**Hand-over note: visit to a maker of end-of-line packing machinery**

They sell through dealers and want a palletizing robot arm that bolts to the floor and stacks cartons, bags and crates. They expect about 400 a year. Each arm comes with a vacuum gripper, so that a dealer can show it working on the first day. Users later bolt on their own grippers.

What it has to do:
- Carry 140 kg, gripper included, out to 2,850 mm from its swing axis. Users' grippers put the centre of that load up to 350 mm below the mounting face.
- Swing through a full circle at 140°/s, as pallets stand all round it.
- Turn the load at 420°/s, one full turn either way.
- Set loads down level, and match conveyors that slope by up to 8°.
- Return to a taught place within 0.5 mm.
- With its own gripper, move cartons of 400 by 280 by 235 mm and up to 4 kg at full speed.
- Work two shifts a day.
- Stop by itself at the end of its travel if the control fails. A dealer's fitter must be able to put it right on site.

What it has to fit:
- Grippers with the ISO 9409-1-125-6-M10 pattern.
- A floor plate 700 mm square with M20 anchors. The connections may stand out behind.
- A separate control cabinet with 400 V drives, and 5 bar air through a 3/8 inch fitting.
- Dusty halls with some splashing: IP54.
- Dealers' hoists: one lift, at most 1,350 kg with the gripper.

The maker has machining centres, lathes, grinding, gear cutting, sheet metal, welding, painting and an assembly hall. Foundries, forges, moulders, rubber and plastics firms, heat treaters and the usual catalogue suppliers are within reach.

## Design

**What the load does to the arm**

The load weighs 140 × 9.81 = 1,373 N. At 140°/s (2.44 rad/s) and 2.85 m it is also thrown outward at 17 m/s², which is 2.4 kN sideways. The weight sizes the shoulder, and the sideways pull sizes the wrist.

I set the shoulder 240 mm ahead of the swing axis and 720 mm up. The lower arm is 1,100 mm long. The forearm is 1,650 mm, with its centreline 145 mm above the elbow. With 137° between the arms, the wrist is 2,612 mm from the shoulder, so the reach is 2,852 mm.

**Keeping the forearm's moment off the lower arm**

The obvious layout puts the forearm's motor at the elbow. The shoulder drive then holds the whole moment: load and an estimated 60 kg of wrist give 200 × 9.81 × 2.61 = 5,120 N m, before the arms' own weight. The reducer I want is rated at 4,900 N m.

So I put both drives at the shoulder. One turns the lower arm. The other turns a 320 mm crank, and a rear link of the lower arm's length passes its motion to the forearm's tail. The forearm's moment now goes straight to the turret, and the lower arm feels its weight only at the elbow. With estimated masses that is about 4,300 N m. The crank needs about 200 × 9.81 × 1.65 = 3,240 N m.

Both axes use the same 30 N m motor and reducer size. At 192:1 and 85% efficiency the lower arm gets 4,900 N m; at 170:1 the crank gets 4,300 N m. The swing axis has a 4:1 gear pair before a hollow 37:1 reducer, so 140°/s needs 3,450 rpm of the motor's 4,000.

The price is link force. At the crank's peak of 12,250 N m the link carries 38 kN when square to the crank, and 77 kN when the arms fold to 30°.

**Level, but not always**

Levelling rods would keep the flange parallel to the floor without a motor, but they cannot match an 8° slope. I use a driven pitch axis, with travel for 10° either side of plumb at every forearm angle.

Two 10 kg motors at the wrist would add 320 N m to the crank's load. It could bear that, but the motors and their power plugs would stand among the cartons. I put them behind the elbow and run two concentric tubes through the forearm.

The inner tube turns at up to 3,960 rpm. The outer one, 60 by 2.5 mm, carries its mass. Treated as a pinned beam over the full 1.4 m, the pair would whirl near 4,250 rpm. A bearing 1,060 mm from the elbow raises that to an estimated 7,400.

Spur gears, bevels and a 32.5:1 reducer give pitch 159:1. The reducer's 490 N m rating and 1,225 N m peak are the limit there, not the motor. Its output returns through a spindle to the hand on the far side. Flange rotation is 56:1, so 420°/s takes 3,912 rpm. Its bevels pass round the pitch axis, so its motor must also turn when pitch moves.

**Stopping a runaway**

A fixed swing stop cannot allow a full circle. The 48 mm dog and two 64 mm buffers, at about 268 mm radius, already use nearly 40°. I let the dog tip a standing lever from one buffer to the other, which puts the stops at ±182°.

Each buffer is a polyurethane pad on an aluminium block that folds and is then replaced with two screws. The shoulder's blocks must bear 12,250 / 0.195 = 63 kN without folding. They should then fold at about 88 kN over 17 mm, which absorbs 1.5 kJ.

**Castings, steel and bought parts**

At 400 a year, patterns and drilling jigs pay for themselves. Base, turret, lower arm, crank, link and elbow housing are sand-cast ductile iron, with 1.5° draft and 3 mm of machining stock. The lower arm is a cored box with 12 mm walls, thicker round the crank's window and under the fork.

Forearm, wrist and hand are A356-T6, because mass out there loads all three main drives. The forearm's tube, 128 over 106 mm and 1.4 m long, is about 15 kg in aluminium and 41 kg in iron.

Most shafts are turned from heat-treated 42CrMo4 and ground. The spur gears beside the motors are hobbed in the same steel and nitrided, so no quench distorts them. The hand's spur pair is case-hardened, with backlash for the quench. Motors, reducers, bevel gears, bearings and seals are bought.

**Cables through moving joints**

The 28 mm trunk rises through an 88 mm tube on the swing axis, and a half turn lying in the base winds and unwinds. Split grommets and clips close round harnesses that were finished on the bench. A separate hand harness with a 1,280 mm loop follows the flange, so the part that wears most can be changed alone.

**Assembly and service**

The turret goes on its reducer and the base is screwed on from below. Lower arm and crank then hang between the cheeks while the reducers pass in from outside. Elbow, link, forearm, drive tubes, wrist and wrist motors follow, then the gripper and harnesses. The wrist is built on a bench and plugs in whole. Gear and spline rooms have nipples, and most have a drain. The elbow and link bearings have neither, so they are packed at assembly. Pins in reamed holes set the axes' zeros. Four M20 threads in the turret take hoist rings.

**Check against the brief**

- **140 kg at 2,850 mm:** reach met, 2,852 mm with the wrist at shoulder height, and the drives hold the load within their ratings. The turret falls short and is still to be tested: with all main drives at peak I estimate 370 MPa at one corner of the near cheek's lip, against a yield of 320. The lip must be thickened there until the estimate lies well below yield, which adds weight.
- **Load centre 350 mm down:** missed at full speed. The flange is 235 mm below the pitch axis, so 2.38 kN × 0.585 m = 1,390 N m against 1,225. The control must slow the swing to about 119°/s, counting the hand's own mass and a 10° tilt. Is that enough for such grippers, or is a larger pitch reducer worth a heavier wrist?
- **Full circle at 140°/s:** met, ±180°, as long as a full load's centre is no more than 200 mm below the flange.
- **420°/s, a turn either way:** met, at no more than 3,960 of the motor's 4,000 rpm. The hand conduit bends on about 30 mm near its ends, where 41 is usual, so it is a wear part. Its end clips must be moved until it bends on 41 mm.
- **Level, and 8° slope:** level is met, as plumb takes 112° of pitch travel and there are 132°. A slope is met with 10° where it runs in line with the arm. Missed for a conveyor that slopes across it, as no axis tilts the load that way. Can they all face the arm, or is a sixth axis worth its price?
- **0.5 mm:** to be tested. The spindle winds up by an estimated 7 arcmin at rated torque, as the reducer's bore allows no thicker one. The lost motion of reducers and gears must be summed before release: one arcminute at the swing alone moves the load 0.83 mm.
- **4 kg cartons:** to be tested. Six 41 mm lips at 0.6 bar hold 475 N. With friction of 0.5 that resists 218 N sideways, against 68 N in a steady swing. Starts and dusty card are the doubt.
- **Two shifts:** to be tested. The holding torques lie within the continuous ratings, but heating over a working cycle and life are open.
- **Runaway:** missed at pitch and flange rotation, which have no end stops, and by these sums at the swing and both arms; to be tested at the swing and the arms. Pitch and flange need buffered stops, the flange's on trailing rings that allow its two turns; both add weight at the wrist. The swing brings an estimated 6.8 kJ and its block takes 200 kN × 30 mm = 6 kJ. Pad and friction must take the rest, with no margin. The crank's 2.3 kJ exceeds its block's 1.5 kJ. A drive that still pushes at its peak adds 11,000 N m × 11° = 2.1 kJ while the swing's block folds, and 63 kN × 17 mm = 1.1 kJ at either arm. With that push, 200 kg at the elbow's 2.2 m/s already use up the lower arm's single rear block, before the arms' own mass. Stronger blocks must take well more than 6.8 + 2.1 = 8.9 kJ at the swing and 2.3 + 1.1 = 3.4 kJ at the arms, which takes room at the stops. The swing's must fold harder, not further, or the lever's nose sinks under the dog; lever, dog and lugs must bear that force. Press tests must set the walls, and show that a fitter can still reach the screws of a folded block.
- **Gripper pattern, 400 V and air:** met, with six M10 on a 125 mm circle round an 80 mm pilot, 400 V motors wired to sockets for the separate cabinet, and an Rc 3/8 inlet.
- **Floor plate:** met, with a 620 mm foot and eight 24 mm holes.
- **IP54:** gaskets, grommets and lip seals are in place; to be tested.
- **1,350 kg:** met as drawn, about 1,253 kg with the gripper: 700 kg of iron castings, 408 kg of motors and reducers, and 145 kg of all else. That leaves 97 kg for the changes above, so the changed model must be weighed again.

The first castings also need checking for voids at the thick stops, pads and flanges.

None of these changes is in the model that follows. It cannot be released without the thicker lip, the stronger blocks, the wrist's stops and the conduit's wider bend.

design.py (build123d, millimetres) builds the pieces and their assembly, and ends with product, the parts list, where each made piece names the folder of its shop programs. Its other words: bodies: what moves as one, the first standing still; joins: how the copies of a body hold; joints: a tree, each at 0 in the pose drawn; stops: copies that meet at the end of a range; loops: pins that close a linkage; couples: gears, screws, belts and cables; followers: pushed along until they touch; order: each copy with the way it comes from, and how far; show: about six seconds of the product at work; stands: false if it is held, hung or bolted down; mounted: what a wall, door or bench holds; pushed: stays until it is moved on; carries: the load of its use; yearly: how many are made in a year; spec: the ratings, loads, sizes and flows of such a product; drives: what moves each axis; tools: tool points with their payload; harnesses: wires and cables with their ends, holds and runs, cut to length; tolerances: datums, sizes and fits that matter, by piece. Part 1 of 5:

FILE: design.py
"""Five-axis palletizing robot, 140 kg payload, 2850 mm reach, with a vacuum gripper."""
import math
from collections import namedtuple
from functools import cache

from build123d import *


# ---------------------------------------------------------------- ways to state sizes
def up(z, x=0, y=0):
    return Plane((x, y, z), (1, 0, 0), (0, 0, 1))


def down(z, x=0, y=0):
    return Plane((x, y, z), (1, 0, 0), (0, 0, -1))


def near(y, x=0, z=0):
    return Plane((x, y, z), (1, 0, 0), (0, -1, 0))


def far(y, x=0, z=0):
    return Plane((x, y, z), (-1, 0, 0), (0, 1, 0))


def ahead(x, y=0, z=0):
    return Plane((x, y, z), (0, 1, 0), (1, 0, 0))


def behind(x, y=0, z=0):
    return Plane((x, y, z), (0, -1, 0), (-1, 0, 0))


def both_sides(y, x=0, z=0):
    return [near(-y, x, z), far(y, x, z)]


def polar(r, angle):
    return r * math.cos(math.radians(angle)), r * math.sin(math.radians(angle))


def facing(angle, out, along, y):
    """A plane that looks toward an angle about the y axis, counted from +x toward +z: so far out from the axis, and so far along itself."""
    (x, z), (dx, dz) = polar(1, angle), polar(along, angle + 90)
    return Plane((out * x + dx, y, out * z + dz), (0, 1, 0), (x, 0, z))


def side_view(angle, out, along):
    x, _, z = facing(angle, out, along, 0).origin
    return x, z


def ring(d, count, first=0):
    return [polar(d / 2, first + 360 * k / count) for k in range(count)]


def clusters(d, count, step):
    """Four groups of holes on one circle."""
    return [polar(d / 2, quarter + step * (k - (count - 1) / 2)) for quarter in (0, 90, 180, 270) for k in range(count)]


def grid(xs, ys):
    return [(x, y) for x in xs for y in ys]


def oblong(x0, x1, y0, y1, r):
    return [(x0 + r, y0 + r, r), (x1 - r, y0 + r, r), (x1 - r, y1 - r, r), (x0 + r, y1 - r, r)]


def shaft(start, *runs, edge=0.5, way=1):
    """A turned outline as (diameter, z) from runs of (diameter, end), chamfered at each outside corner."""
    points, z = [], start
    for k, (d, end) in enumerate(runs):
        rises = k == 0 or way * (d - runs[k - 1][0]) > 2 * edge
        falls = k == len(runs) - 1 or way * (d - runs[k + 1][0]) > 2 * edge
        points += [(d - 2 * way * edge, z), (d, z + edge)] if rises and edge else [(d, z)]
        points += [(d, end - edge), (d - 2 * way * edge, end)] if falls and edge else [(d, end)]
        z = end
    return points


def bore(start, *runs, edge=0.5):
    return shaft(start, *runs, edge=edge, way=-1)


# A pattern of holes that go in from the plane "on". Tapped: d and depth are the thread's. sink: counterbore (diameter, depth).
Holes = namedtuple("Holes", "on at d depth kind through sink", defaults=("drilled", False, None))
# Machined rounds on one axis: steps of (diameter, depth) from the plane "on". leads: the steps that start with a lead-in chamfer.
Seat = namedtuple("Seat", "on steps leads", defaults=((),))
# A through slot for a dowel that only clocks a piece; it points at the plane's origin, so that the dowel's distance from there may stray by SLOT_PLAY.
Slot = namedtuple("Slot", "on at width depth")
Bearing = namedtuple("Bearing", "bore outside width")
MODULE, BACKLASH = 2, 0.12  # all spur gears
Gear = namedtuple("Gear", "teeth start end module angle backlash", defaults=(MODULE, 20, BACKLASH))
Groove = namedtuple("Groove", "d start end inside corner", defaults=(False, 0))
Circlip = namedtuple("Circlip", "seat groove edge width")  # DIN 471 and 472: diameters of seat, groove and free edge
Motor = namedtuple("Motor", "frame corners flange length cap hump pilot circle screw shaft reach key socket plug")
Key = namedtuple("Key", "width height length")
Keyed = namedtuple("Keyed", "shaft key")
Crush = namedtuple("Crush", "length width height wall corner")  # a block of two open cells on a floor
PITCH = {4: 0.7, 5: 0.8, 6: 1, 8: 1.25, 10: 1.5, 12: 1.75, 16: 2, 20: 2.5}
CLEAR = {4: 4.5, 5: 5.5, 6: 6.6, 8: 9, 10: 11, 12: 13.5, 16: 17.5}
HEAD = {4: (7, 3), 5: (8.5, 4), 6: (10, 5), 8: (13, 6), 10: (16, 8), 12: (18, 10), 16: (24, 14)}  # ISO 4762: head, key


def tapped(on, at, d, depth, through=False):
    return Holes(on, at, d, depth, "tapped", through)


def clear(on, at, d, depth, sink=0):
    return Holes(on, at, CLEAR[d], depth, "drilled", True, (HEAD[d][0] + 2, sink) if sink else None)


def reamed(on, at, d, depth, through=False):
    return Holes(on, at, d, depth, "reamed", through)


def grease_port(on, length, d=5):
    """An M8 thread for a nipple or a plug, and the way on from it into a gear room."""
    return tapped(on, MIDDLE, 8, 12), Holes(on, MIDDLE, d, length)


def spline(teeth, start, end, backlash=0.06):
    return Gear(teeth, start, end, 1, 25, backlash)  # involute; 25 degrees in place of the usual 30, for the hob


def major(teeth):
    return teeth.module * (teeth.teeth + 1.8)


def minor(teeth):
    return teeth.module * (teeth.teeth - 1.8)


def run_out(teeth, way, corner=0):
    """The neck beside a spline that the hob runs into."""
    start = teeth.end if way > 0 else teeth.start - RUN_OUT
    return Groove(teeth.module * (teeth.teeth - 2.7), start - corner, start + RUN_OUT + corner, corner=corner)


def clip_groove(clip, face, way):
    """For a circlip that lies against a bearing's face, on the side "way" of it."""
    return Groove(clip.groove, *sorted((face, face + way * (clip.width + 0.1))), clip.groove > clip.seat)


# ---------------------------------------------------------------- skeleton
SHOULDER_X, SHOULDER_Z = 240, 720
LOWER_ARM, FOREARM, FOREARM_RISE = 1100, 1650, 145
CRANK, LINK_Y = 320, 91
LEAN, DIP, ROLL = 4.5, 16, -23
DRAFT, STOCK = 1.5, 3  # sand castings
SLOPE = math.tan(math.radians(DRAFT))
PRESS, PLAY, WIDE_PLAY = 0.04, 0.06, 0.3  # on a shaft's diameter
END_PLAY = 0.4  # of a shaft between two castings
RUN_OUT, SHIM = 11, 0.5  # shims are picked at assembly
SHEET, THIN_SHEET, BEND_R, LEAD_IN = 6, 3, 9, 1
EDGE_BREAK, SLOT_PLAY = 0.5, 1
GASKET, GASKET_FITTED = 2, 1.6
MIDDLE, BRACKET_AT = [(0, 0)], grid((-14, 14), (0,))

# ---------------------------------------------------------------- the controller's ranges, and the stops beyond them
SWING, LEANS, DIPS, SPREADS, OVERRUN = 180, (-55, 100), (-12, 100), (30, 137), 2  # SPREADS: between the two arms
LEAN_STOPS, DIP_STOPS, SPREAD_STOPS = ((low - OVERRUN, high + OVERRUN) for low, high in (LEANS, DIPS, SPREADS))
# Each buffer is bonded on an aluminium block that bears the drive's peak torque, folds in a runaway, and is then renewed
CRUSH, SWING_CRUSH = Crush(56, 32, 28, 3, 4), Crush(64, 40, 56, 5, 6)  # 88 kN over 17 mm, 1.5 kJ; 200 kN over 30 mm, 6 kJ
CRUSH_FLOOR, PAD_T, BUFFER_AT = 4, 8, grid((-14, 14), (0,))
BUFFER_T, SWING_BUFFER_T = CRUSH.height + PAD_T, SWING_CRUSH.height + PAD_T
CRUSH_HOLES = clear(up(CRUSH_FLOOR), BUFFER_AT, 6, CRUSH_FLOOR)  # the screws' heads lie under the whole stroke
ZERO_PIN, WRIST_ZERO_PIN = 10, 6  # at an axis's zero a pin passes through a reamed hole in each of its links


def buffer_threads(face, thickness=BUFFER_T):
    return tapped(face.offset(-thickness), BUFFER_AT, 6, 13)


# ---------------------------------------------------------------- motors
MAIN_MOTOR = Motor(174, 230, 20, 225, 28, 22, 114.3, 200, 12, 35, 113, Key(10, 8, 90), (40, 14), (44, 22, 56))
WRIST_MOTOR = Motor(130, 166, 12, 150, 22, 12, 110, 145, 8, 22, 55, Key(6, 6, 40), (23, 16), (28, 20, 42))
ENCODER_SOCKET = 12, 12  # circular sockets: thread, height
ENCODER_PLUG = 16, 14, 28  # angled plugs: diameter, height of the elbow, length of its leg
MOTOR_SHOULDER, DRAW = 9, 0.5  # a screw in a shaft's end draws its gear against the shoulder; the gear stands DRAW past the end
MAIN_WASHER, PINION_WASHER, GEAR_WASHER = Bearing(13.5, 44, 4), Bearing(9, 28, 3), Bearing(5.5, 18, 2)  # ISO 7094
POWER_BACK = 40  # socket from the motor's rear end

# ---------------------------------------------------------------- J1, hollow cycloidal reducer
J1_SEAT, J1_FACE, J1_TOP = 175, 300, 315  # carrier on the base, turret on the case, top of the carrier
J1_CARRIER_D, J1_CASE_D, J1_FLANGE_D, J1_FLANGE = 380, 440, 500, 45
J1_PILOT = 24  # it guides the reducer into the turret before the upper bearing meets its seat
J1_CARRIER_AT, J1_CASE_AT = ring(300, 12, 15), ring(472, 24, 7.5)
J1_CARRIER_HOLES = tapped(down(J1_SEAT), J1_CARRIER_AT, 16, 30)
J1_CASE_HOLES = clear(down(J1_FACE - J1_FLANGE), J1_CASE_AT, 12, J1_FLANGE)
J1_RATIO, J1_INPUT_D = 37, 130
J1_INPUT_KEY = Keyed(J1_INPUT_D, Key(12, 8, 20))
J1_BEARING, J1_BEARING_Z = Bearing(120, 150, 16), (285, 356)  # 6824
TUBE_SEAL, TUBE_SEAL_Z = Bearing(100, 130, 12), 375
J1_SEAL, J1_CASE_FOOT = Bearing(J1_CARRIER_D, 410, 15), J1_SEAT + 15
J1_DRAIN = grease_port(far(J1_CASE_D / 2, 0, 213), 31)
CABLE_TUBE_TOP = 390
CABLE_TUBE = shaft(J1_SEAT - 8, (130 - PLAY, J1_SEAT), (TUBE_SEAL.bore, CABLE_TUBE_TOP), edge=1), bore(J1_SEAT - 8, (88, CABLE_TUBE_TOP), edge=2)
CENTRE_TEETH, J1_TEETH = Gear(128, 324, 346), Gear(32, 322, 348)
J1_MOTOR_ANGLE, J1_MOTOR_Z = 200, 450
J1_MOTOR_XY = polar(MODULE * (CENTRE_TEETH.teeth + J1_TEETH.teeth) / 2, J1_MOTOR_ANGLE)
J1_MOTOR = Plane((*J1_MOTOR_XY, J1_MOTOR_Z), (*polar(1, 225), 0), (0, 0, 1))


def tip(gear):
    return gear.module * (gear.teeth + 2)


CENTRE_GEAR = shaft(CENTRE_TEETH.start, (tip(CENTRE_TEETH), CENTRE_TEETH.end)), bore(CENTRE_TEETH.start, (J1_INPUT_D, CENTRE_TEETH.end))
J1_PINION_TOP, J1_PINION_SEAT = J1_MOTOR_Z - MOTOR_SHOULDER, J1_MOTOR_Z - MAIN_MOTOR.reach - DRAW
J1_PINION = shaft(J1_TEETH.start, (tip(J1_TEETH), J1_TEETH.end), (58, J1_PINION_TOP)), bore(J1_TEETH.start, (MAIN_WASHER.outside + 2, J1_PINION_SEAT), (MAIN_MOTOR.shaft, J1_PINION_TOP))

# ---------------------------------------------------------------- J1 stop: a dog under the turret tips a standing lever on the base's front from one buffer to the other
SWING_X, SWING_Z, SWING_T, SWING_BORE, SWING_BUFFER_Z = 252, 60, SWING_CRUSH.width, 54, 180
SWING_HUB, SWING_BELLY, SWING_NOSE = (0, 0, 40), (0, 90, 41), (0, 224, 13)
SWING_OUTLINE = [SWING_HUB, SWING_BELLY, SWING_NOSE, SWING_BELLY]
SWING_TILT = math.degrees(math.asin((SWING_BELLY[2] - SWING_NOSE[2]) / (SWING_NOSE[1] - SWING_BELLY[1])))  # its flank then lies flat on the buffer
SWING_ROOM = polar(SWING_NOSE[1], SWING_TILT)[1] + SWING_NOSE[2] + SWING_BUFFER_T
SWING_BUFFERS = [Plane((SWING_X + (SWING_T + END_PLAY) / 2, side * (SWING_ROOM - SWING_BUFFER_T), SWING_BUFFER_Z), (0, 0, 1), (0, -side, 0)) for side in (1, -1)]
SWING_LUG_X, SWING_LUG_Y, SWING_LUG_H = 302, 168, 218
SWING_POCKETS = [(-70, 70, 204), (-130, -46, 228), (46, 130, 228)]  # cored from inside: from y, to y, up to x
SWING_SEAT, SWING_EYE = Seat(ahead(SWING_X, 0, SWING_Z), [(50, 49)], [0]), Seat(up(SWING_T), [(SWING_BORE, SWING_T + 1)], [0])
SWING_PIN = shaft(1 - SWING_SEAT.steps[0][1], (SWING_SEAT.steps[0][0] + PRESS, 0), (SWING_BORE - 0.1, SWING_T + END_PLAY), (68, SWING_T + 8)), None
DOG_X, DOG_T, DOG_W, DOG_FOOT, DOG_ROOT, DOG_H = -253, 30, 112, 24, 48, 46
DOG_AT = grid((DOG_X - 12,), (-43, 43))
DOG_HOLES = clear(down(J1_FACE), DOG_AT, 12, DOG_FOOT, 12.5)
DOG_SLOT = oblong(DOG_X - 50, DOG_X + 10, -(DOG_W + PLAY) / 2, (DOG_W + PLAY) / 2, 9.5)
DOG_BOSS, DOG_BOSS_ANGLE = [(450, 328), (558, 328), (556, 354), (548, 358), (450, 358)], 32  # the turret's rim is raised over the dog's screws
J1_ZERO = polar(267, 160)

# ---------------------------------------------------------------- base
FOOT, FOOT_R, FOOT_T, BASE_TOP, BASE_D, BASE_ROOM_D, BASE_ROOF = 620, 85, 36, 183, 424, 376, 138
BOX_BACK, BOX_FRONT, BOX_W, BOX_H, TUNNEL_H, BOX_WALL = -436, -268, 270, 250, 158, 22
ANCHOR_AT = [(sx * a, sy * b) for sx, sy in grid((1, -1), (1, -1)) for a, b in ((270, 215), (215, 270))]
ANCHOR_FACE = 44, FOOT_T - 2  # spot face: diameter, height
PANEL = behind(BOX_BACK, 0, BOX_H / 2)
PANEL_AT = grid((-116, 116), (-80, 80)) + grid((-60, 60), (-114, 114))
BASE_SEAT = Seat(up(BASE_TOP), [(J1_CARRIER_D, BASE_TOP - J1_SEAT), (130, BASE_TOP - J1_SEAT + 8)], [0])
BASE_SCREW_HOLES = clear(down(BASE_ROOF), J1_CARRIER_AT, 16, J1_SEAT - BASE_ROOF, 2)
FLOOR_SEAT, FLOOR_PLATE_D, FLOOR_AT = Seat(down(0), [(420, 12)]), 418, ring(398, 12, 15)
FLOOR_HOLES = tapped(down(FLOOR_SEAT.steps[0][1]), FLOOR_AT, 6, 14)
BASE_DOWEL_AT = [(-205, -205), (205, 205)]
STRAP_PAD, STRAP_PAD_H, STRAP_HOLE = oblong(-292, -190, -143, -104, 10), 176, tapped(near(-139, -249, 156), MIDDLE, 10, 16)  # for an earth strap, beside the connector box
BASE_HOLES = [Holes(up(ANCHOR_FACE[1]), ANCHOR_AT, 24, ANCHOR_FACE[1], through=True), BASE_SCREW_HOLES, tapped(PANEL, PANEL_AT, 6, 14), FLOOR_HOLES,
              reamed(down(0), BASE_DOWEL_AT, 12, 20), reamed(up(BOX_H), [J1_ZERO], ZERO_PIN, 16), STRAP_HOLE,
              *(buffer_threads(face, SWING_BUFFER_T) for face in SWING_BUFFERS)]
PANEL_SIZE, PANEL_R, BOX_R = (254, 246), 10, 16
Housing = namedtuple("Housing", "at cut screws flange")
POWER_HOUSING = Housing((-22, -46), (72, 84), grid((-33.5, 33.5), (-51.5, 51.5)), (82, 114))  # heavy-duty, two frames of size 16 B
SIGNAL_HOUSING = Housing((47, -46), (36, 84), grid((-16, 16), (-51.5, 51.5)), (44, 114))  # heavy-duty, size 16 B
BOX_MOUTH = BOX_W - 2 * BOX_WALL - 14, BOX_H - 2 * BOX_WALL
BATTERY_AT, BATTERY_CUT, BATTERY_SCREWS = (0, 74), (140, 44), grid((-78, 78), (0,))
AIR_AT, AIR_D, AIR_THREAD = (-85, -46), 20, (16.662, 1.337)  # Rc 3/8
EARTH_AT, EARTH_WASHER_T, EARTH_BAR, EARTH_SCREWS = (88, -46), 0.7, (12, 88, 10), grid((0,), (-37, 37))
SOCKET_SCREW_AT = [(h.at[0] + a, h.at[1] + b) for h in (POWER_HOUSING, SIGNAL_HOUSING) for a, b in h.screws] + [(BATTERY_AT[0] + a, BATTERY_AT[1] + b) for a, b in BATTERY_SCREWS]
PANEL_BRACKET = Plane((0, 40, 0), (-1, 0, 0), (0, 0, -1))
PANEL_HOLES = [tapped(up(SHEET), SOCKET_SCREW_AT, 4, SHEET, True), tapped(PANEL_BRACKET, BRACKET_AT, 6, SHEET, True), tapped(up(SHEET, *EARTH_AT), EARTH_SCREWS, 6, SHEET, True)]
SOCKET_FLANGE = 4

# ---------------------------------------------------------------- J2 and J3: z counts outward from the face of the hub
HUB_Y, CHEEK_IN, CHEEK_OUT, CHEEK_FACE, CHEEK_R = 120, 150, 230, 236, 205
CASE_PILOT, CASE_DEPTH, CASE_D, CASE_FLANGE, CARRIER_D, CARRIER_FACE = 284, 58, 325, 30, 253, 80  # cycloidal reducer
J2_RATIO, J3_RATIO = 192, 170
CASE_END, CASE_SEAL, GREASE_WAY = 65, Bearing(CARRIER_D, 272, 10), polar(108, -27)
CASE_AT, CARRIER_AT, CHEEK_AT = ring(306, 24, 7.5), clusters(212, 3, 14), ring(364, 16)
CHEEK_DOWEL_AT = [polar(186, -11)]
CASE_HOLES = clear(up(CASE_FLANGE), CASE_AT, 12, CASE_FLANGE)
CARRIER_HOLES = tapped(up(CARRIER_FACE), CARRIER_AT, 16, 26)
CHEEK_BORE, FLANGE_FOOT, FLANGE_SEAT, FLANGE_TOP, MOTOR_FACE, MOTOR_WELL = 330, 70, CHEEK_FACE - HUB_Y, 142, 102, 244
FLANGE_SEATS = [Seat(down(FLANGE_FOOT), [(CARRIER_D, CARRIER_FACE - FLANGE_FOOT), (MAIN_MOTOR.pilot, MOTOR_FACE - FLANGE_FOOT + STOCK + 1)], [0]),
                Seat(up(FLANGE_TOP), [(MOTOR_WELL, FLANGE_TOP - MOTOR_FACE), (MAIN_MOTOR.pilot, FLANGE_TOP - FLANGE_FOOT)], [0, 1])]
FLANGE_RIM_HOLES = clear(up(FLANGE_TOP), CHEEK_AT, 12, FLANGE_TOP - FLANGE_SEAT, 12)
FLANGE_WEB_HOLES = clear(up(MOTOR_FACE), CARRIER_AT, 16, MOTOR_FACE - CARRIER_FACE)
FLANGE_INLET = tapped(up(MOTOR_FACE, *GREASE_WAY), MIDDLE, 8, MOTOR_FACE - CARRIER_FACE, True)
FLANGE_HOLES = [FLANGE_RIM_HOLES, FLANGE_WEB_HOLES, tapped(up(MOTOR_FACE), ring(MAIN_MOTOR.circle, 4, 45), 12, MOTOR_FACE - CARRIER_FACE, True),
                reamed(up(FLANGE_TOP), CHEEK_DOWEL_AT, 10, FLANGE_TOP - FLANGE_SEAT, True), FLANGE_INLET]

# ---------------------------------------------------------------- stops of J2 and J3, from the shoulder axis
STOP_R, ARM_STOP_Y, ARM_FRONT = 204, -88, 172
LEVER_ROOT_R, LEVER_END_R = 76, 46  # the crank's lever
LEVER_TAPER = math.degrees(math.asin((LEVER_ROOT_R - LEVER_END_R) / CRANK))
TOOTH_ANGLE, LEDGE_ANGLE = 256.5, 236  # where the lugs of lower arm and crank meet the turret
RAMP_FACING, TOOTH_FACING, LEDGE_FACING = 180 - LEAN_STOPS[1], TOOTH_ANGLE - 90, 90 - LEVER_TAPER - DIP_STOPS[0]
TURRET_BUFFERS = [Plane(Pos(SHOULDER_X, 0, SHOULDER_Z) * facing(*place).location) for place in (
    (RAMP_FACING, -ARM_FRONT, -100, ARM_STOP_Y), (RAMP_FACING, -ARM_FRONT, -135, ARM_STOP_Y), (TOOTH_FACING, 0, STOP_R, ARM_STOP_Y), (LEDGE_FACING, -LEVER_ROOT_R, 195, LINK_Y))]
RAMP = [*(side_view(TOOTH_FACING, -BUFFER_T, r) for r in (186, 240)), (90, -280),
        *(side_view(RAMP_FACING, -ARM_FRONT - depth, along) for depth, along in ((BUFFER_T, -165), (BUFFER_T, -80), (24, -72)))]
LEDGE = [*(side_view(LEDGE_FACING, -LEVER_ROOT_R - BUFFER_T, along) for along in (146, 225)), polar(251, LEDGE_ANGLE), polar(184, LEDGE_ANGLE)]
ARM_LUG_ANGLE = TOOTH_ANGLE + LEAN_STOPS[0]
CRANK_LUG_ANGLES = LEDGE_ANGLE + DIP_STOPS[1], LEDGE_ANGLE + DIP_STOPS[1] + 32
CRANK_BUFFERS = [facing(angle + 90 * way, 0, -way * STOP_R, LINK_Y) for angle, way in zip(CRANK_LUG_ANGLES, (-1, 1))]
# An arch inside the lower arm meets the crank's lever when the arms fold, and its lug when they spread.
FOLD_FACING, ARCH_ANGLE = 180 + LEVER_TAPER + SPREAD_STOPS[0], CRANK_LUG_ANGLES[1] + SPREAD_STOPS[1] - 90
ARM_BUFFER = facing(FOLD_FACING, -LEVER_ROOT_R, -215, LINK_Y)
LUG_WAY = [(0, 0), (260, 0), (196, 170), polar(232, ARCH_ANGLE)]  # the crank's lug and its buffer pass the front wall here
ARCH = [polar(150, ARCH_ANGLE), *LUG_WAY[:1:-1], (196, 195), (120, 222), (45, 232), (-12, 282), *(side_view(FOLD_FACING, -LEVER_ROOT_R - BUFFER_T, along) for along in (-240, -130))]
STOP_IN = LINK_Y - 30
SHOULDER_ZERO = -220, -32

# ---------------------------------------------------------------- turret
TURRET_D, TURRET_FLOOR, TURRET_WALL, LIP_Z, GEAR_ROOM_D, GEAR_ROOM_TOP, TURRET_BOSS = 560, 386, 28, 495, 404, 356, 400
CHEEK = [(-76, 352, 22), (228, 360, 30), (85, 635, 330), (SHOULDER_X, SHOULDER_Z, CHEEK_R + 8), (110, 430, 200)]  # circles that the side wraps
TURRET_DISC = [(0, J1_FACE - STOCK - 7), (TURRET_D - 8, J1_FACE - STOCK), (TURRET_D, J1_FACE + 2), (TURRET_D, 332), (TURRET_D - 14, 340), (472, 345), (452, 372), (436, 378), (0, 384)]
GROMMET_XZ, GROMMET_HOLE, GROMMET_RIM = (136, 498), 62, 70  # the holes pass the motors' plugs
Pad = namedtuple("Pad", "at size holes thread")
CHEEK_PADS = [Pad((250, 450), (100, 86), grid((-28, 28), (-28, 28)), 8), Pad((113, 404), (76, 44), grid((-17, 17), (0,)), 6)]  # for the user's equipment
CHEEK_RECESS, LIP_R = (near(-CHEEK_OUT - 1, -66, 396), (20, 48, 8), 7), 30
# The link's pull comes back through the lower arm and tilts the near cheek, so an inner wall with a round mouth closes the front of its pocket to a box
CHEEK_BOX_WALL, CHEEK_MOUTH_R = 24, 72
CHEEK_MOUTH = 158, TURRET_FLOOR + CHEEK_MOUTH_R - 2
CHEEK_BOX = [CHEEK_MOUTH, (CHEEK_MOUTH[0], J1_FACE), (SHOULDER_X + CHEEK_R, J1_FACE), (SHOULDER_X + CHEEK_R, SHOULDER_Z), (SHOULDER_X, SHOULDER_Z)]
SPARE_HOLES = tapped(near(-CHEEK_OUT, 116, 456), grid((-9, 9), (0,)), 6, 12)  # shut by screws until a cable clamp takes them
LID_D, LID_TOP = 112, TURRET_BOSS - 2  # a grommet shuts the cable tube round the trunk
TURRET_SEAT = Seat(down(J1_FACE), [(J1_CASE_D, J1_PILOT + 1), (J1_BEARING.outside + 12, GEAR_ROOM_TOP + 2 - J1_FACE), (J1_BEARING.outside, J1_BEARING_Z[1] + J1_BEARING.width + END_PLAY - J1_FACE),
                                   (140, TUBE_SEAL_Z - J1_FACE), (TUBE_SEAL.outside, TUBE_SEAL_Z + TUBE_SEAL.width - J1_FACE), (LID_D, LID_TOP - J1_FACE)], [0, 2, 4])
J1_MOTOR_SEAT = Seat(J1_MOTOR, [(MAIN_MOTOR.pilot, 10)], [0])
CHEEK_SEATS = [Seat(on, [(CHEEK_BORE, FLANGE_SEAT - FLANGE_FOOT + 4)]) for on in both_sides(CHEEK_FACE, SHOULDER_X, SHOULDER_Z)]
GROMMET_SEATS = [Seat(on, [(GROMMET_HOLE, TURRET_WALL + 2)]) for on in both_sides(CHEEK_OUT, *GROMMET_XZ)]
TURRET_BRACKET_R = 76
TURRET_BRACKET = Plane(Rot(0, 0, -135) * Pos(0, TURRET_BRACKET_R, TURRET_BOSS))
TURRET_INLET = grease_port(up(TURRET_BOSS, -35, 85), TURRET_BOSS - GEAR_ROOM_TOP)  # each gear room has a grease inlet, and an outlet at its other end
# Four M20 threads for hoist rings stand above the centre of mass and on both sides of it
LIFT_Y = 176
LIFT_HOLES = [tapped(Plane(Pos(SHOULDER_X, 0, SHOULDER_Z) * facing(angle, CHEEK_R + 8.3 - LIFT_Y * SLOPE, 0, 0).location), grid((-LIFT_Y, LIFT_Y), (0,)), 20, 43, True) for angle in (56.25, 146.25)]
TURRET_HOLES = [tapped(down(J1_FACE), J1_CASE_AT, 12, 24), tapped(J1_MOTOR, ring(MAIN_MOTOR.circle, 4, 45), 12, 24), tapped(TURRET_BRACKET, BRACKET_AT, 6, 14),
                *TURRET_INLET, *LIFT_HOLES, *map(buffer_threads, TURRET_BUFFERS), tapped(down(J1_FACE + DOG_FOOT), DOG_AT, 12, 22), reamed(down(J1_FACE, *J1_ZERO), MIDDLE, ZERO_PIN, 43, True),
                *[reamed(on, MIDDLE, ZERO_PIN, CHEEK_OUT - CHEEK_IN, True) for on in both_sides(CHEEK_OUT, SHOULDER_X + SHOULDER_ZERO[0], SHOULDER_Z + SHOULDER_ZERO[1])],
                *[h for s in CHEEK_SEATS for h in (tapped(s.on, CHEEK_AT, 12, 24), reamed(s.on, CHEEK_DOWEL_AT, 10, 16))],
                *[tapped(on, pad.holes, pad.thread, 12) for pad in CHEEK_PADS for on in both_sides(CHEEK_OUT + 4, *pad.at)], SPARE_HOLES]

# ---------------------------------------------------------------- lower arm: z from the shoulder; rows of z, rear, front, half width, corner
ARM_ROWS = [(0, -168, 174, 142, 22), (100, -156, 174, 142, 22), (185, -122, 175, 143, 22), (250, -74, 178, 144, 22), (340, -30, 188, 137, 22), (460, -13, 199, 114, 22),
            (590, -5, 198, 106, 22), (700, -6, 186, 118, 22), (825, -26, 158, 149, 22), (920, -40, 134, 170, 22), (1025, -52, 108, 172, 22), (1110, -62, 80, 172, 22)]
ARM_WALL, ARM_HUB_R, ARM_HUB_IN, ARM_HUB_OUT, CRANK_ROOM_Y, CRANK_ROOM_R = 12, 186, -42, -146, 41, 192
FORK_GAP, FORK_ROOT, EAR_R, EAR_FACE = 116, 915, 92, 174
CRANK_RELIEF = [(0, 0, 84), (*polar(CRANK, 90 + 22), 62), (-CRANK, 0, 62)]  # the crank folds in here
WALL_ENDS = [(-182, -112), (182, -112), (182, 112), (-182, 136)]  # front and rear wall end blunt at the crank's room
RELIEF_R = 25  # J1's twist passes round this corner of the rear wall at every swing
FORK_NOTCH = [(-22, FORK_ROOT + 28, 24), (22, FORK_ROOT + 28, 24), (70, 1060, 40), (-70, 1060, 40)]
FORK_LIP = 1040  # the front wall ends blunt on both sides of the notch
# Rear and front wall at each row: they thicken round the crank's window, which the link's pull passes, and under the fork, which J1 twists
ARM_WALLS = [(15, 20), (15, 30), (15, 34), (15, 28), (ARM_WALL, 16), *[(ARM_WALL, ARM_WALL)] * 3, (16, 18), (22, 30)]
ARM_ROOM_ROWS = [(z + (20 if z == 920 else -10 * (z == 0)), rear + rear_wall, front - front_wall, min(w - ARM_WALL, 104 if z > 900 else 130), 14)
                 for (z, rear, front, w, _), (rear_wall, front_wall) in zip(ARM_ROWS, ARM_WALLS)]
ELBOW_BEARING, ELBOW_SEAL, ELBOW_BEARING_Y, ELBOW_SEAL_Y = Bearing(60, 95, 23), Bearing(75, 95, 10), 137, 122  # 32012
ARM_SEAT = Seat(near(-HUB_Y), [(CASE_D + 11, 0), (CASE_PILOT, CASE_DEPTH + 2)], [1])
EAR_SEATS = [Seat(on, [(ELBOW_BEARING.outside - PRESS, EAR_FACE - ELBOW_SEAL_Y), (86, EAR_FACE - FORK_GAP + 2)], [0]) for on in both_sides(EAR_FACE, 0, LOWER_ARM)]  # P7
ARM_GROMMET_SEAT = Seat(far(169, 25, 965), [(GROMMET_RIM + 4, 0), (GROMMET_HOLE, 58)])
CAP_AT = ring(128, 6)
ARM_BRACKET = Plane(Rot(0, 25, 0) * Plane((-70, ARM_HUB_IN, 65), (0, 0, -1), (0, 1, 0)).location)  # its clip's screw faces forward, through the arm's open foot
HUB_OUTLET = 315
ARM_OUTLET = grease_port(facing(HUB_OUTLET, ARM_HUB_R - 1.5, 0, CASE_DEPTH - 1 - HUB_Y), 44)
ARM_LUG_Y = -126
ARM_BOSS_HOLES, ARM_BOSS = tapped(near(-173, 0, 925), grid((0, 90), (0,)), 8, 16), [(36, -10), (26, 0)]  # for the user's equipment
ARM_HOLES = [tapped(ARM_SEAT.on, CASE_AT, 12, 24), *[tapped(s.on, CAP_AT, 8, 18) for s in EAR_SEATS], ARM_BOSS_HOLES, tapped(ARM_BRACKET, BRACKET_AT, 6, 11.5), *ARM_OUTLET,
             buffer_threads(ARM_BUFFER), reamed(near(ARM_LUG_Y, *SHOULDER_ZERO), MIDDLE, ZERO_PIN, 16)]
BOSS_Y, BOSS_R = 108, 62
ELBOW_END = ELBOW_BEARING_Y + ELBOW_BEARING.width
# The shaft is drawn in by the thread in its far end until its collar meets the boss; each seat passes free through the bore before it
ELBOW_SHAFT_D, BOSS_BORES = ELBOW_BEARING.bore + 0.03, (64, 62)
ELBOW_SHAFT = shaft(-ELBOW_END, (ELBOW_SHAFT_D, 1 - BOSS_Y), (BOSS_BORES[1] + PRESS, 36), (BOSS_BORES[0] + PRESS, BOSS_Y), (ELBOW_SEAL.bore, ELBOW_BEARING_Y), (ELBOW_SHAFT_D, ELBOW_END), edge=0.4), None
ELBOW_DRAW_HOLES = [tapped(on, MIDDLE, 16, 32) for on in (up(ELBOW_END), down(-ELBOW_END))]
ELBOW_SPACER = shaft(BOSS_Y, (ELBOW_SEAL.bore, ELBOW_BEARING_Y), edge=1), bore(BOSS_Y, (ELBOW_BEARING.bore + 0.2, ELBOW_BEARING_Y))
CAP_T, ELBOW_SHIM = 12, Bearing(85, 94, 0.5)  # the shims set the preload
CAP_NOSE = ELBOW_END + ELBOW_SHIM.width
ELBOW_CAP = shaft(CAP_NOSE, (ELBOW_BEARING.outside - 0.15, EAR_FACE), (158, EAR_FACE + CAP_T), edge=1), bore(CAP_NOSE, (84, ELBOW_END + 5), (0, EAR_FACE + CAP_T), edge=0)
CAP_HOLES = clear(up(EAR_FACE + CAP_T), CAP_AT, 8, CAP_T, 8)

# ---------------------------------------------------------------- crank and rear link
CRANK_HUB_R, CRANK_BACK, EYE_R, EYE_W = 178, 45, 54, 58
PIN_BEARING, PIN_SEAL, EYE_RIB = Bearing(40, 68, 19), Bearing(50, 68, 7), 6  # 32008
EYE_SEATS = [Seat(on, [(PIN_BEARING.outside - PRESS, (EYE_W - EYE_RIB) / 2), (61, EYE_W / 2 + 1)], [0]) for on in (near(LINK_Y - EYE_W / 2, -CRANK), far(LINK_Y + EYE_W / 2, -CRANK))]  # P7
CRANK_SEAT = Seat(far(HUB_Y), [(CASE_PILOT, CASE_DEPTH + 2)], [0])
LEVER_W = 48
CRANK_OUTLET = grease_port(facing(HUB_OUTLET, CRANK_HUB_R - 0.7, 0, HUB_Y - CASE_DEPTH + 1), 37)
CRANK_HOLES = [tapped(CRANK_SEAT.on, CASE_AT, 12, 24), *CRANK_OUTLET, *map(buffer_threads, CRANK_BUFFERS), reamed(far(LINK_Y + LEVER_W / 2, *SHOULDER_ZERO), MIDDLE, ZERO_PIN, 16)]
LUG_FLANKS = [[side_view(angle + 90 * way, 9 - BUFFER_T, -way * r) for r in (236, 188)] for angle, way in zip(CRANK_LUG_ANGLES, (-1, 1))]  # an 18 mm cutter's way along each
LINK_BOW, LINK_DEPTH, LINK_W, LINK_KNEE, LINK_BEND = 153, 78, 54, 240, 200
CLEVIS_R, CLEVIS_W, CLEVIS_GAP, CLEVIS_ANGLE, CLEVIS_THROAT = 52, 112, 64, 140, 68
CLEVIS_SEATS = [Seat(near(-CLEVIS_W / 2, 0, z), [(PIN_SEAL.bore, CLEVIS_W + STOCK + 1)], [0]) for z in (0, LOWER_ARM)]
PIN_SHOULDER, PIN_HEAD, PIN_THREAD, PIN_END = EYE_RIB / 2 + PIN_BEARING.width, 5, (35, 1.5), 74  # KM7 locknut
# The link's load stands still on the inner rings, so they slide on the pin (g5, with fitting paste) and the locknut preloads them; only the clevis is a press fit
PIN_SEAT_D = PIN_BEARING.bore - 0.01
LINK_PIN = shaft(-CLEVIS_W / 2 - PIN_HEAD, (60, -CLEVIS_W / 2), (PIN_SEAL.bore + PRESS, -PIN_SHOULDER), (PIN_SEAT_D, 52), (PIN_THREAD[0], PIN_END), edge=1), None
LINK_BUSH = shaft(PIN_SHOULDER, (PIN_SEAL.bore - PLAY, CLEVIS_W / 2 + 1), (60, CLEVIS_W / 2 + PIN_HEAD)), bore(PIN_SHOULDER, (PIN_BEARING.bore + 0.1, CLEVIS_W / 2 + PIN_HEAD))

# ---------------------------------------------------------------- elbow housing: x from the elbow along the forearm
NOSE, NOSE_D, NOSE_PILOT, GEARBOX, GEARBOX_W, GEARBOX_H, GEARBOX_R, PLATE_T = 10, 204, 90, -100, 276, 150, 40, 25
PITCH_PINION_TEETH, PITCH_WHEEL_TEETH, ROLL_TEETH = Gear(23, -79, -62), Gear(45, -78, -62), Gear(34, -97, -81)
MOTOR_Y, GEAR_ROOM_R, GEAR_ROOM_END = MODULE * ROLL_TEETH.teeth, 54, -56
TUBE_BEARING, TAIL_BEARING_X = Bearing(35, 62, 14), -48  # a pair of 6007
SHAFT_BEARING, SHAFT_SEAL, STEADY_BEARING = Bearing(20, 37, 9), Bearing(20, 30, 7), Bearing(30, 55, 13)  # 6904, 6006
TAIL_NEEDLE, NOSE_NEEDLE, SLEEVE_NEEDLE = Bearing(20, 26, 16), Bearing(20, 28, 20), Bearing(50, 58, 20)  # HK2016, NK20/20, HK5020
UPRIGHT_CLIP, SHAFT_CLIP, WHEEL_CLIP, BORE_CLIP = Circlip(17, 16.2, 22, 1), Circlip(20, 19, 25, 1.2), Circlip(35, 33, 42, 1.5), Circlip(37, 39, 32, 1.5)
NOSE_AT, PLATE_AT, NOSE_DOWEL_AT = ring(177, 12, 15), grid((0,), (-65, 65)) + grid((-66, 66), (-66, 66)), [(0, 88)]
NOSE_SEAT = Seat(ahead(NOSE, 0, FOREARM_RISE), [(NOSE_D + 6, 0), (NOSE_PILOT, 7), (TUBE_BEARING.outside, NOSE - TAIL_BEARING_X), (54, NOSE - GEAR_ROOM_END + 2)], [1, 2])
BOSS_SEATS = [Seat(on, [(d, 70)], [0]) for on, d in zip(both_sides(BOSS_Y), BOSS_BORES)]
GEARBOX_FACE = behind(GEARBOX, 0, FOREARM_RISE)
PLATE_DOWEL_AT = [(-35, 65), (35, -65)]
ELBOW_BRACKET, ELBOW_PAD = Plane((-79, 141, FOREARM_RISE + 8), (0, 0, -1), (0, 1, 0)), (52, 30)
TAIL_INLET, TAIL_OUTLET = grease_port(up(FOREARM_RISE + GEARBOX_H / 2 + 2.5, -72, -30), 26), grease_port(down(FOREARM_RISE - GEARBOX_H / 2 - 2.7, -90, -17), 26)
HOUSING_HOLES = [*TAIL_INLET, *TAIL_OUTLET,
                 tapped(NOSE_SEAT.on, NOSE_AT, 10, 21), reamed(NOSE_SEAT.on, NOSE_DOWEL_AT, 8, 12), tapped(GEARBOX_FACE, PLATE_AT, 8, 18), reamed(GEARBOX_FACE, PLATE_DOWEL_AT, 8, 12), tapped(ELBOW_BRACKET, BRACKET_AT, 6, 14)]
WRIST_MOTOR_AT = [(y + a, b) for y in (MOTOR_Y, -MOTOR_Y) for a, b in ring(WRIST_MOTOR.circle, 4, 45)]
PLATE_SEATS = [Seat(up(PLATE_T, y), [(WRIST_MOTOR.pilot, 10), (80, PLATE_T + 1)], [0]) for y in (MOTOR_Y, -MOTOR_Y)]
PLATE_POCKET = Seat(down(0), [(32, 10)])  # room for the roll gear's screw
PLATE_SCREW_HOLES = clear(up(PLATE_T), PLATE_AT, 8, PLATE_T, 13)
PLATE_SLOT = Slot(up(PLATE_T), PLATE_DOWEL_AT[1], 8, PLATE_T)  # one dowel locates the plate and the other clocks it
PLATE_HOLES = [PLATE_SCREW_HOLES, tapped(up(PLATE_T), WRIST_MOTOR_AT, 8, 15), reamed(up(PLATE_T), PLATE_DOWEL_AT[:1], 8, PLATE_T, True),
               tapped(ahead(GEARBOX_W / 2, 30, PLATE_T / 2), MIDDLE, 6, 10)]  # the last, in its near edge, takes a cable clamp
GEAR_HUB, GEAR_SEAT_END, GEAR_HUB_D = GEARBOX - PLATE_T + MOTOR_SHOULDER, GEARBOX - PLATE_T + WRIST_MOTOR.reach + DRAW, 38
PITCH_PINION = (shaft(GEAR_HUB, (GEAR_HUB_D, PITCH_PINION_TEETH.start), (tip(PITCH_PINION_TEETH), PITCH_PINION_TEETH.end)),
                bore(GEAR_HUB, (WRIST_MOTOR.shaft, GEAR_SEAT_END), (PINION_WASHER.outside + 1, PITCH_PINION_TEETH.end)))
ROLL_PINION = shaft(GEAR_HUB, (GEAR_HUB_D, ROLL_TEETH.start), (tip(ROLL_TEETH), ROLL_TEETH.end), (GEAR_HUB_D, GEAR_SEAT_END)), bore(GEAR_HUB, (WRIST_MOTOR.shaft, GEAR_SEAT_END))
GEAR_KEY, ROLL_HUB_D, COLLAR_D, QUILL_BORE, K5 = Key(5, 5, 18), 15, 24, 21, 0.01
ROLL_SEAT_D, JOURNAL_D, ROLL_KEY = ROLL_HUB_D + K5, SHAFT_BEARING.bore + K5, Keyed(ROLL_HUB_D, GEAR_KEY)
ROLL_GEAR_X = ROLL_TEETH.start - 3, PITCH_WHEEL_TEETH.start - 1
ROLL_GEAR = shaft(ROLL_GEAR_X[0], (28, ROLL_TEETH.start), (tip(ROLL_TEETH), ROLL_TEETH.end), (28, ROLL_GEAR_X[1])), bore(ROLL_GEAR_X[0], (ROLL_HUB_D, ROLL_GEAR_X[1]))
# Tail and wrist each carry their own two shafts, located both ways. Two concentric tubes float between them on splines, with FLOAT at each end.
SUPPORT_BEARING, SUPPORT_X = Bearing(60, 78, 10), 1055
FLOAT, BOND = 1, 0.05
TUBE_D, TUBE_BORE, SHAFT_D, SHAFT_BORE = SUPPORT_BEARING.bore - BOND, STEADY_BEARING.outside, STEADY_BEARING.bore - BOND, 26
TAIL_SPLINE, TAIL_SHAFT_SPLINE, NECK_SPLINE, ROLL_SHAFT_SPLINE = spline(32, -4, 12), spline(18, 54, 70), spline(57, -258, -242), spline(18, -288, -272)  # the last two from the wrist
TAIL_BALL_X, TAIL_SEAL_X, TAIL_NEEDLE_X = -75, -62, -46
PITCH_WHEEL_GROOVES = [run_out(TAIL_SPLINE, -1), clip_groove(WHEEL_CLIP, TAIL_BEARING_X + 2 * TUBE_BEARING.width, 1), clip_groove(BORE_CLIP, TAIL_BALL_X, -1)]
PITCH_WHEEL = (shaft(PITCH_WHEEL_TEETH.start, (tip(PITCH_WHEEL_TEETH), PITCH_WHEEL_TEETH.end), (42, TAIL_BEARING_X), (TUBE_BEARING.bore + PRESS / 2, TAIL_SPLINE.start - RUN_OUT), (major(TAIL_SPLINE), TAIL_SPLINE.end)),
               bore(PITCH_WHEEL_TEETH.start, *((size.outside, x + size.width) for size, x in ((SHAFT_BEARING, TAIL_BALL_X), (SHAFT_SEAL, TAIL_SEAL_X), (TAIL_NEEDLE, TAIL_NEEDLE_X))), (QUILL_BORE, TAIL_SPLINE.end)))
TAIL_SHAFT_GROOVES = [run_out(TAIL_SHAFT_SPLINE, -1), clip_groove(SHAFT_CLIP, TAIL_BALL_X, -1)]
TAIL_SHAFT = shaft(ROLL_GEAR_X[0] + DRAW, (ROLL_SEAT_D, ROLL_GEAR_X[1]), (JOURNAL_D, TAIL_BALL_X + SHAFT_BEARING.width), (COLLAR_D, TAIL_SEAL_X - 1), (JOURNAL_D, TAIL_SHAFT_SPLINE.start - RUN_OUT),
                   (major(TAIL_SHAFT_SPLINE), TAIL_SHAFT_SPLINE.end)), None
TAIL_SHAFT_HOLE = tapped(down(ROLL_GEAR_X[0] + DRAW), MIDDLE, 5, 12)
TUBE_START, TUBE_END, SHAFT_START, SHAFT_END = 46, FOREARM + NECK_SPLINE.start - FLOAT, TAIL_SHAFT_SPLINE.end + 2, FOREARM + ROLL_SHAFT_SPLINE.start - 2
STEADY_X = 400, 1020  # these bearings slide in the outer tube, which is cylinder tube with an H8 bore
# The hardened couplings are pressed on long ground seats and pinned; z = 0 is the tube's end. Every bearing passes over a coupling, or through the one at the neck
# Each tube is then tried for 0.1 of run-out and balanced to G 6.3, which is no step of the programs
TUBE_GRIP, SHAFT_GRIP, SHAFT_SEAT_D, NECK_GRIP_D, PIN_D, PIN_Z = 44, 36, 26.5, TUBE_D - BOND, 4, 28
TUBE_PIN_L, SHAFT_PIN_L, TAIL_GRIP_D = 8, 28, TUBE_BORE + 0.3
# At each end two lip seals close a grease room round the splines. A nipple feeds it, and the old grease leaves through both splines into the inner tube
TAIL_ROOM_SEAL, TAIL_TUBE_SEAL, NECK_ROOM_SEAL, NECK_TUBE_SEAL = Bearing(45, 72, 8), Bearing(30, 42, 7), Bearing(70, 90, 10), Bearing(30, TUBE_BORE, 7)
TAIL_TUBE_SEAL_Z, NECK_TUBE_SEAL_Z, NECK_COUPLING_D = 12, 18, 73

TAIL_MOUTH, SHAFT_MOUTH, NECK_MOUTH = TAIL_SPLINE.start - RUN_OUT + FLOAT - TUBE_START, TAIL_SHAFT_SPLINE.start - RUN_OUT + FLOAT - SHAFT_START, -34
TAIL_COUPLING = (shaft(TAIL_MOUTH, (TAIL_ROOM_SEAL.bore, -5), (TUBE_D - 0.15, 0), (TAIL_GRIP_D + BOND, TUBE_GRIP), edge=1),
                 bore(TAIL_MOUTH, (minor(TAIL_SPLINE), TAIL_SPLINE.end + 4 - TUBE_START), (36, TAIL_TUBE_SEAL_Z), (TAIL_TUBE_SEAL.outside, TUBE_GRIP), edge=1.2))
NECK_COUPLING = (shaft(NECK_MOUTH, (NECK_ROOM_SEAL.bore, -14), (NECK_COUPLING_D, TUBE_GRIP)), bore(NECK_MOUTH, (minor(NECK_SPLINE), 0), (NECK_GRIP_D, TUBE_GRIP)))
SHAFT_COUPLING = shaft(SHAFT_MOUTH, (SHAFT_D - BOND, 0), (SHAFT_SEAT_D + PRESS, SHAFT_GRIP), edge=0.8), bore(SHAFT_MOUTH, (minor(TAIL_SHAFT_SPLINE), 2), (QUILL_BORE, SHAFT_GRIP), edge=1)
DRIVE_TUBE = (shaft(TUBE_START, (TUBE_D, TUBE_END), edge=0),  # its front bore is eased by what the neck coupling closes it
              bore(TUBE_START, (TAIL_GRIP_D, TUBE_START + TUBE_GRIP + 2), (TUBE_BORE, TUBE_END - TUBE_GRIP - 6), (TUBE_BORE + BOND, TUBE_END), edge=0))
DRIVE_SHAFT = shaft(SHAFT_START, (SHAFT_D, SHAFT_END), edge=0), bore(SHAFT_START, (SHAFT_SEAT_D, SHAFT_START + SHAFT_GRIP + 2), (SHAFT_BORE, SHAFT_END - SHAFT_GRIP - 2), (SHAFT_SEAT_D, SHAFT_END), edge=0)


def pin_holes(d, wall, *places):
    return [reamed(on, MIDDLE, PIN_D, wall + 1, True) for z in places for on in both_sides(d / 2, 0, z)]


DRIVE_TUBE_HOLES, DRIVE_SHAFT_HOLES = pin_holes(TUBE_D, 3, TUBE_START + PIN_Z, TUBE_END - PIN_Z), pin_holes(SHAFT_D, 2, SHAFT_START + PIN_Z, SHAFT_END - PIN_Z)
TAIL_COUPLING_HOLES, NECK_COUPLING_HOLES, SHAFT_COUPLING_HOLES = pin_holes(TUBE_BORE + 1, 7, PIN_Z), pin_holes(NECK_COUPLING_D, 7, PIN_Z), pin_holes(SHAFT_SEAT_D + 1, 4, PIN_Z)
TAIL_SLEEVE = (shaft(TAIL_BEARING_X + 2 * TUBE_BEARING.width, (TUBE_BEARING.outside - WIDE_PLAY, NOSE - 6.9), (NOSE_PILOT - 1, NOSE - 5.1), edge=0.3),
               bore(TAIL_BEARING_X + 2 * TUBE_BEARING.width, (55, NOSE - 5.1), edge=0.3))

# ---------------------------------------------------------------- forearm
TIP, TIP_D, TIP_PILOT, TIP_FLANGE = 1440, 156, 100, 22
FOREARM_FLARE, FLARE_D = [(154, NOSE + 30), (143, 78), (132, 122), (128, 170)], 156
FOREARM_TAPER = [(128, 1090), (127, 1190), (114, 1280), (106, 1360), (112, 1398), (TIP_D - 8, TIP - TIP_FLANGE)]
SUPPORT_LAND = SUPPORT_X - 8, SUPPORT_X + SUPPORT_BEARING.width + 6  # the cone before it leads the bearing in
FOREARM_ROOM = [(66, NOSE - 50), (66, NOSE + 32), (106, 76), (106, SUPPORT_LAND[0] - 8), *((SUPPORT_BEARING.outside - 4, x) for x in SUPPORT_LAND), (106, SUPPORT_LAND[1] + 28),
                (106, 1150), (90, 1280), (82, 1360), (82, TIP + 50)]
TIP_AT, TIP_DOWEL_AT = clusters(128, 4, 14), [polar(64, 45)]
TIP_SEAT = Seat(ahead(TIP), [(TIP_PILOT, 17), (NECK_ROOM_SEAL.outside, 18 + NECK_ROOM_SEAL.width)], [0, 1])
ROOT_SEAT = Seat(behind(NOSE - 5), [(TAIL_ROOM_SEAL.outside, 33)], [0])
SUPPORT_SEAT = Seat(TIP_SEAT.on, [(SUPPORT_BEARING.outside, TIP - SUPPORT_LAND[0] + 2)])
SPLINE_INLETS = [grease_port(Plane((x, *polar(d / 2, angle)), (1, 0, 0), (0, *polar(1, angle))), (d - seat.steps[0][0]) / 2 + 1, 6)
                 for x, d, angle, seat in ((NOSE + 11, NOSE_D, 30, ROOT_SEAT), (TIP - 10, TIP_D, -45, TIP_SEAT))]  # on the far side
FOREARM_SCREW_HOLES = clear(ahead(NOSE + TIP_FLANGE), NOSE_AT, 10, TIP_FLANGE)
PAD_Y, PAD_D, FOREARM_CLIP_X, SHIELD_X, OUTLET_XZ = 72, 34, (330, 720, 1060), (1140, 1330), (1277, 46)
PADS = FOREARM_CLIP_X + SHIELD_X
OUTLET_BRACKET = Plane((OUTLET_XZ[0], PAD_Y + SHEET, OUTLET_XZ[1]), (1, 0, 0), (0, 1, 0))  # carries the gripper's air and signal outlet behind the shield
FOREARM_WASHER, NECK_WASHER = Bearing(10.4, 20, 2), Bearing(8.4, 15, 1.6)
FOREARM_PADS = tapped(far(PAD_Y), [(-x, 0) for x in PADS], 6, 12)
TOP_PAD_X, TOP_PAD_L, TOP_PAD_W, TOP_PAD_Z = (217, 352), 40, 84, 67  # for the user's equipment
TOP_PAD_HOLES = tapped(up(TOP_PAD_Z - 28 * SLOPE), grid(TOP_PAD_X, (-28, 28)), 6, 10)
FOREARM_HOLES = [FOREARM_SCREW_HOLES, reamed(behind(NOSE), NOSE_DOWEL_AT, 8, 12), tapped(TIP_SEAT.on, TIP_AT, 8, 18.5), reamed(TIP_SEAT.on, TIP_DOWEL_AT, 8, 12), FOREARM_PADS,
                 TOP_PAD_HOLES, *SPLINE_INLETS[0], *SPLINE_INLETS[1]]
SHIELD = [(1100, -20), (1395, -20), (1395, 98), (1180, 98), (1100, 60)]

# ---------------------------------------------------------------- wrist: from the crossing of J4 and J5
WRIST_D, WRIST_PILOT, WRIST_FLANGE, OUTPUT_D, OUTPUT_FACE, OUTPUT_BORE, INPUT_D, INPUT_END = 206, 176, 34, 174, 62, 76, 64, -32  # hollow cycloidal reducer
J4_RATIO, J5_RATIO = 32.5, 19
WRIST_CASE_AT, OUTPUT_AT, OUTPUT_DOWEL_AT = ring(191, 16, 11.25), ring(156, 8, -10), [polar(58, 60)]
WRIST_CASE_HOLES = clear(up(WRIST_FLANGE), WRIST_CASE_AT, 6, WRIST_FLANGE)
OUTPUT_HOLES = tapped(up(OUTPUT_FACE), OUTPUT_AT, 8, 16, True)
DRUM_NEAR, DRUM_FAR, DRUM_ROOM_D, NECK, NECK_D = -60, 47, 144, TIP - FOREARM, 100
HAND_BEARING, FACE_SEAL = Bearing(120, 150, 16), Bearing(129, 148, 4)  # 71824 AC; the seal's lip runs on its outer ring
HAND_BEARING_Y = DRUM_FAR - HAND_BEARING.width
DRUM_SEAT = Seat(near(DRUM_NEAR), [(WRIST_PILOT, 9), (DRUM_ROOM_D, HAND_BEARING_Y + 1 - DRUM_NEAR)], [0])
DRUM_FAR_SEAT = Seat(far(DRUM_FAR), [(HAND_BEARING.outside - PRESS, HAND_BEARING.width)], [0])
# The pinions' shaft runs in two 32007, back to back in a steel sleeve; a locknut draws them against a spacer that is faced to give the preload
NECK_BEARING, NECK_BEARING_X, SLEEVE_D, SLEEVE_FLANGE, LOCKNUT_T = Bearing(35, 62, 18), (-208, -126), 72, 5, 8
SPACER_X, SLEEVE_START, SLEEVE_END = NECK_BEARING_X[0] + NECK_BEARING.width, NECK - 5 - SLEEVE_FLANGE, NECK_BEARING_X[1] + NECK_BEARING.width
NECK_SEAT, NECK_SEAL, CUP_SEAT_D = Seat(behind(NECK - 5), [(SLEEVE_D, SLEEVE_END - NECK + 6)], [0]), Bearing(45, 62, 7), NECK_BEARING.outside - PRESS / 2
NECK_SLEEVE = shaft(SLEEVE_START, (TIP_PILOT - 1, NECK - 5), (SLEEVE_D + PRESS, SLEEVE_END)), bore(SLEEVE_START, (CUP_SEAT_D, SPACER_X), (55, NECK_BEARING_X[1]), (CUP_SEAT_D, SLEEVE_END))
SLEEVE_HOLES = clear(down(SLEEVE_START), ring(86, 4, 45), 5, SLEEVE_FLANGE)
NECK_SPACER = shaft(SPACER_X, (42, NECK_BEARING_X[1])), bore(SPACER_X, (NECK_BEARING.bore + 0.2, NECK_BEARING_X[1]))
NECK_HOLES = clear(ahead(NECK + TIP_FLANGE), TIP_AT, 8, TIP_FLANGE)
HOSE_PAD_Y, HOSE_BRACKET_T = 76, 10
HOSE_BRACKET_HOLES = tapped(far(HOSE_PAD_Y, NECK + 11), grid((0,), (-44, 44)), 6, 12)
DRUM = [(WRIST_D, DRUM_NEAR - STOCK), (WRIST_D + 1, -44), (WRIST_D - 8, -39), (176, -32), (168, -20), (168, DRUM_FAR - 3), (162, DRUM_FAR + STOCK)]
# Behind the reducer the neck flares into the drum, between two flats that clear the reducer and the hand
NECK_FLARE, FLARE_PLAN = [(94, -126), (104, -100), (118, -75), (136, -46)], oblong(-150, 0, DRUM_NEAR + 3, DRUM_FAR - 5, 5)
J4_ZERO, ZERO_EAR_Y = (-30, -85), 36
NIPPLE_SPOT = Seat(up(81, 0, 12), [(16, 0)])
WRIST_NIPPLE = tapped(NIPPLE_SPOT.on, MIDDLE, 8, 10, True)
WRIST_HOLES = [tapped(DRUM_SEAT.on, WRIST_CASE_AT, 6, 14), reamed(behind(NECK), [(-x, y) for x, y in TIP_DOWEL_AT], 8, 12), HOSE_BRACKET_HOLES, WRIST_NIPPLE,
               reamed(far(ZERO_EAR_Y, *J4_ZERO), MIDDLE, WRIST_ZERO_PIN, 12), tapped(NECK_SEAT.on, SLEEVE_HOLES.at, 5, 13)]
HOSE_BRACKET = [(NECK + 1, -56), (NECK + 23, -56), (NECK + 23, 60), (NECK + 36, 152), (22, 152), (22, 180), (NECK + 10, 180), (NECK + 1, 60)]
HOSE_CLIP_XZ = [(NECK + 30, 166), (4, 166)]
PITCH_BEVELS, ROLL_BEVELS = (18, 45), (22, 45)  # teeth of pinion and wheel; a shim behind each pinion sets its mesh
PINION_SEAT_D, QUILL_END, ROLL_PINION_FRONT, ROLL_PINION_BACK, BEVEL_KEY_BACK = 32, -78, 34, 52, 42.5
BEVEL_SEAT_D = ROLL_HUB_D - PLAY / 2  # the small hardened pinions are keyed and set with retaining compound, which spares them a press fit's hoop stress
PINION_KEY, NECK_NUT_FACE = Keyed(PINION_SEAT_D, GEAR_KEY), SLEEVE_END + LOCKNUT_T
PITCH_SHIM, ROLL_SHIM, SLEEVE_SHIM, SPINDLE_SHIM = Bearing(PINION_SEAT_D, 42, SHIM), Bearing(ROLL_HUB_D, 21, SHIM), Bearing(50, 62, SHIM), Bearing(50, 62, SHIM)  # DIN 988
NECK_BALL_X, NECK_SEAL_X, NOSE_NEEDLE_X = -255, -242, -76
PINION_SHAFT_GROOVES = [clip_groove(BORE_CLIP, NECK_BALL_X, -1)]
